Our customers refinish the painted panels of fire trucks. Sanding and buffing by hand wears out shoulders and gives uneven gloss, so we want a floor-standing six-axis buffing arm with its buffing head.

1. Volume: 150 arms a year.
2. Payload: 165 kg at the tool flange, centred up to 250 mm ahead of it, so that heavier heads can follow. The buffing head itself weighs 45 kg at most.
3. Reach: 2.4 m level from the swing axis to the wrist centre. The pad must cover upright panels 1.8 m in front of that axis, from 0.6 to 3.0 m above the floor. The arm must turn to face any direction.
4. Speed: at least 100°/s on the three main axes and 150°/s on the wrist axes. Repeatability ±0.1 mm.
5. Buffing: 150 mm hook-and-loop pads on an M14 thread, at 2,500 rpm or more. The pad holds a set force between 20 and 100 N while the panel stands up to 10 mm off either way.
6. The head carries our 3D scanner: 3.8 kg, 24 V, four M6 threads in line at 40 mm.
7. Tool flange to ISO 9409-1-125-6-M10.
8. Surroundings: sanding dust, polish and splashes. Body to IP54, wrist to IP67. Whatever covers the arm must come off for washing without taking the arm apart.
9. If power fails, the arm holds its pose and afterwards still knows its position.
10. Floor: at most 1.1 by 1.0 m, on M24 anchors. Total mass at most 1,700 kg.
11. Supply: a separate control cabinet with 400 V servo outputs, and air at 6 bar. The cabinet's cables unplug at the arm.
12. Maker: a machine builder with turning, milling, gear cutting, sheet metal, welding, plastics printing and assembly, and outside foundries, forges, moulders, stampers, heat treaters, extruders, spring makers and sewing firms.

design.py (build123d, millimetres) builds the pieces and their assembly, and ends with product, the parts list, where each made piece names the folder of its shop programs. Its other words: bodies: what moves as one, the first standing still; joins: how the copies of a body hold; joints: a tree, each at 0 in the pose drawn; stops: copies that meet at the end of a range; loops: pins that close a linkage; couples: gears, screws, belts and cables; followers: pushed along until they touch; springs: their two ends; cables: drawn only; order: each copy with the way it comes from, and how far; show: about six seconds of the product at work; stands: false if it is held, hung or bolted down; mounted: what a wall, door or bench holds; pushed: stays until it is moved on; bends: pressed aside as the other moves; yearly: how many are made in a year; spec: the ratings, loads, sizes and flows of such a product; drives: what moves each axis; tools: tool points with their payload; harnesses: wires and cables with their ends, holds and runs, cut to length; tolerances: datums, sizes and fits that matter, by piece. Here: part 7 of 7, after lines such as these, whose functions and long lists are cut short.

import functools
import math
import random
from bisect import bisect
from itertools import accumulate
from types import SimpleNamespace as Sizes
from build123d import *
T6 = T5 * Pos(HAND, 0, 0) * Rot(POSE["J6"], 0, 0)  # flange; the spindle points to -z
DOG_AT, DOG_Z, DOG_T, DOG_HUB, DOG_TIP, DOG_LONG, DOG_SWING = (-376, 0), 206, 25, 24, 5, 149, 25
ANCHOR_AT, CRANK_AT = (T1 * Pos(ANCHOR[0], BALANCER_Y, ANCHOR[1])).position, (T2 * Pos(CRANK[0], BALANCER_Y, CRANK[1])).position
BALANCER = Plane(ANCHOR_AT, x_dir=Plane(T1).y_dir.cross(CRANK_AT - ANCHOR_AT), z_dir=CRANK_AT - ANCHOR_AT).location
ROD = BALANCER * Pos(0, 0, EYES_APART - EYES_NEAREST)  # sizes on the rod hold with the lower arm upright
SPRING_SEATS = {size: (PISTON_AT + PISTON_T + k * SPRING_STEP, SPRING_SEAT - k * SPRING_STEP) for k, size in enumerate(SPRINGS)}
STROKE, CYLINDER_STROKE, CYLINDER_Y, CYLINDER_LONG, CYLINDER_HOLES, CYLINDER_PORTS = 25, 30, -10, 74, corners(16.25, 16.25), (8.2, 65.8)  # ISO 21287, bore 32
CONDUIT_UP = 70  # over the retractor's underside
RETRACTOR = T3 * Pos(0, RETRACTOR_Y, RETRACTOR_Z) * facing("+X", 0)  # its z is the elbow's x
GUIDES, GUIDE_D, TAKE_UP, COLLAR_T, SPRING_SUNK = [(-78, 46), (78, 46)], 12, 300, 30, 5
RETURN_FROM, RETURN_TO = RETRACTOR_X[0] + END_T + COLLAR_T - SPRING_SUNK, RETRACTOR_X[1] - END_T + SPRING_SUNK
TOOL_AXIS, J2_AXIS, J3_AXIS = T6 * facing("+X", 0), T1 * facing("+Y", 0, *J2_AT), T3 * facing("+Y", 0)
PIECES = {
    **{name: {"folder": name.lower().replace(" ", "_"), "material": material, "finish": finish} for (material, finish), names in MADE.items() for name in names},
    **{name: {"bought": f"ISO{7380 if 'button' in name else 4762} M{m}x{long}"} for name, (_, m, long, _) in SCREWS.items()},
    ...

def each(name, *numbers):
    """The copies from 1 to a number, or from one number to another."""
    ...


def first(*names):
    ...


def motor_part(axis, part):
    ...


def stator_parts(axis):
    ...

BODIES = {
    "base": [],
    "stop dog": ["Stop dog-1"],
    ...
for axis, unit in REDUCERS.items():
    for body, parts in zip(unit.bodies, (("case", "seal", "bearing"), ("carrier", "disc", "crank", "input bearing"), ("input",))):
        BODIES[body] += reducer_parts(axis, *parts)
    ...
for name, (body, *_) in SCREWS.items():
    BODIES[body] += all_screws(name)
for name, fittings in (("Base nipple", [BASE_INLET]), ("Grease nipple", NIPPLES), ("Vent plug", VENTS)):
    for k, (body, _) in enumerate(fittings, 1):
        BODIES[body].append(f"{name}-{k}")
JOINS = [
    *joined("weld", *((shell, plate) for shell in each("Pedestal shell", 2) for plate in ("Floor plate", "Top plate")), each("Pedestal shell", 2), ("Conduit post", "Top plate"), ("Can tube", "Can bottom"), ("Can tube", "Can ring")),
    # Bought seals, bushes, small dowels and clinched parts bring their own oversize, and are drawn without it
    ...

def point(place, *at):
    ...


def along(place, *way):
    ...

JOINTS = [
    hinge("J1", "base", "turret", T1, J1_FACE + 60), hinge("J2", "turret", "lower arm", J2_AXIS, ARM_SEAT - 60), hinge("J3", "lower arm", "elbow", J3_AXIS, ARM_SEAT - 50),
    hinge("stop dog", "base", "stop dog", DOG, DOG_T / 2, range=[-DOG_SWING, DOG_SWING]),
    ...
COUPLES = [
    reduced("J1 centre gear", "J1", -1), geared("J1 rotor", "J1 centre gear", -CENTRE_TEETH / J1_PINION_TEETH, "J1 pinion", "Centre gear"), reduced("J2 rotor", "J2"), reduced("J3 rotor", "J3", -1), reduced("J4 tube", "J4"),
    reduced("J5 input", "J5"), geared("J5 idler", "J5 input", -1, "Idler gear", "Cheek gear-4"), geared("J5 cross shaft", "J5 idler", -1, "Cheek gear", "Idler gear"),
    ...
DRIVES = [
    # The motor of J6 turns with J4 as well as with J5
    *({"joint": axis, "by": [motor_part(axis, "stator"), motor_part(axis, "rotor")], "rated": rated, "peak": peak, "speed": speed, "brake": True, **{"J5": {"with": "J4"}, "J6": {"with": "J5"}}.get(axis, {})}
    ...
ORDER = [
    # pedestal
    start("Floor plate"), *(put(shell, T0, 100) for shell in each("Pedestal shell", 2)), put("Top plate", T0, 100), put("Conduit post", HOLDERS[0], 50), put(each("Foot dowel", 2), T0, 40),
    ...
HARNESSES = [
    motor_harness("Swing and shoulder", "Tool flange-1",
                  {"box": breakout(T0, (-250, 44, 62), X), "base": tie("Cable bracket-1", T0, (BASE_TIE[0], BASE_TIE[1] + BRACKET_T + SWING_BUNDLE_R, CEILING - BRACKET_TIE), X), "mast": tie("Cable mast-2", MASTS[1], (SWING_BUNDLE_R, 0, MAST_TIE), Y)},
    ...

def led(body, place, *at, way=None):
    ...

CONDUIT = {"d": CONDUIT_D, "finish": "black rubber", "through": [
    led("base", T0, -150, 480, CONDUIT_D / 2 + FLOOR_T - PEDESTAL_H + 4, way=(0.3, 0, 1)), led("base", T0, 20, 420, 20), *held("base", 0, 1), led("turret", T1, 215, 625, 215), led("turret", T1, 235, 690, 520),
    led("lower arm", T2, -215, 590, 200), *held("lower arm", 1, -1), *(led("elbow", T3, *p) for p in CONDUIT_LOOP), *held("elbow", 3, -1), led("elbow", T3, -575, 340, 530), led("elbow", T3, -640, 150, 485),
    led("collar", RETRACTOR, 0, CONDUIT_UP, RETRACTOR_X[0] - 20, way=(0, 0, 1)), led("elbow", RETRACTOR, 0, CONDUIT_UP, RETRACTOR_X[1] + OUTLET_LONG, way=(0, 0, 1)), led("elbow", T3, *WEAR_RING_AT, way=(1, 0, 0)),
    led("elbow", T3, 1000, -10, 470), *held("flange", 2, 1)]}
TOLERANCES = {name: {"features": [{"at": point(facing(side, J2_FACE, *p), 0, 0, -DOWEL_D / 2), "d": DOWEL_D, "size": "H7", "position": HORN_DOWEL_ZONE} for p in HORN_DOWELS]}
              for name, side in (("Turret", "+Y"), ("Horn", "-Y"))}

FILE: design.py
product = {
    "name": "Six-axis buffing arm",
    "yearly": 150,
    "pieces": PIECES,
    "bodies": BODIES,
    "joins": JOINS,
    "joints": JOINTS,
    "couples": COUPLES,
    "drives": DRIVES,
    "loops": [{"between": ["balancer rod", "lower arm"], "at": list(CRANK_AT), "axis": along(J2_AXIS)}],
    "followers": [{"joint": "stop dog", "between": first("Stop dog", "Swing pin"), "pushed": True}],
    # The dog's lugs and the four buffers of J2 and J3 stop the arm just beyond the ranges, which the controller keeps.
    "stops": [{"joint": joint, "at": at, "between": first(*pair)} for joint, at, pair in (("collar", 0, ("Collar", "Retractor rear end")), ("collar", TAKE_UP, ("Collar", "Stop ring")),
                                                                                        *(("carriage", way * STROKE / 2, ("Drive lug", "Slide tray")) for way in (-1, 1)),
                                                                                        *(("stop dog", way * DOG_SWING, ("Stop dog", "Base")) for way in (-1, 1)))],
    "springs": [*({"copy": f"{size} spring-1", "from": led("balancer rod", ROD, 0, 0, near), "to": led("balancer can", BALANCER, 0, 0, far)} for size, (near, far) in SPRING_SEATS.items()),
                {"copy": "Return spring-1", "from": led("collar", RETRACTOR, 0, CONDUIT_UP, RETURN_FROM), "to": led("elbow", RETRACTOR, 0, CONDUIT_UP, RETURN_TO)}],
    "bends": [["Band strap-1", copy] for copy in (*(copy for axis in ("J4", "J5") for copy in (*stator_parts(axis), motor_part(axis, "rotor"))), *each("Bed fixing screw", 3, 4), *first("Outrigger foot", "Retractor bed"), "Guide rod-2")],
    "tools": [{"on": "Tool flange-1", "at": point(T6), "payload_kg": 165}],  # as rated; the buffing tool and its adapter take 37 kg of it
    "tolerances": TOLERANCES,
    "harnesses": HARNESSES,
    "cables": [CONDUIT],
    "order": ORDER,
    "show": [{"move": {"J2": -13, "J3": -8, "J5": 14, "collar": 40, "spindle": 720}, "seconds": 1},
             {"move": {"J1": 60, "J2": -13, "J3": -30, "J4": -50, "J5": 60, "J6": -15, "collar": 280, "spindle": 1800}, "seconds": 1.5},
             {"move": {"J1": 28, "J2": 10, "J3": -16, "J4": -20, "J5": 20, "J6": 15, "collar": 25, "carriage": -STROKE / 2, "spindle": 2880}, "seconds": 1.2},
             {"move": {"J1": -14, "J2": 10, "J3": -16, "J4": 14, "J5": 8, "J6": -15, "collar": 75, "carriage": STROKE / 2, "spindle": 3960}, "seconds": 1.5, "steady": True},
             {"move": {"J1": 0, "J2": 0, "J3": 0, "J4": 0, "J5": 0, "J6": 0, "collar": 0, "carriage": 0, "spindle": 4680}, "seconds": 1}],
    "stands": False,
    "mounted": ["Floor plate-1"],  # by eight M24 anchors, which belong to the floor
    "spec": {"volts": 400, "grams": (1090 + 290 + 65) * 1000},
}
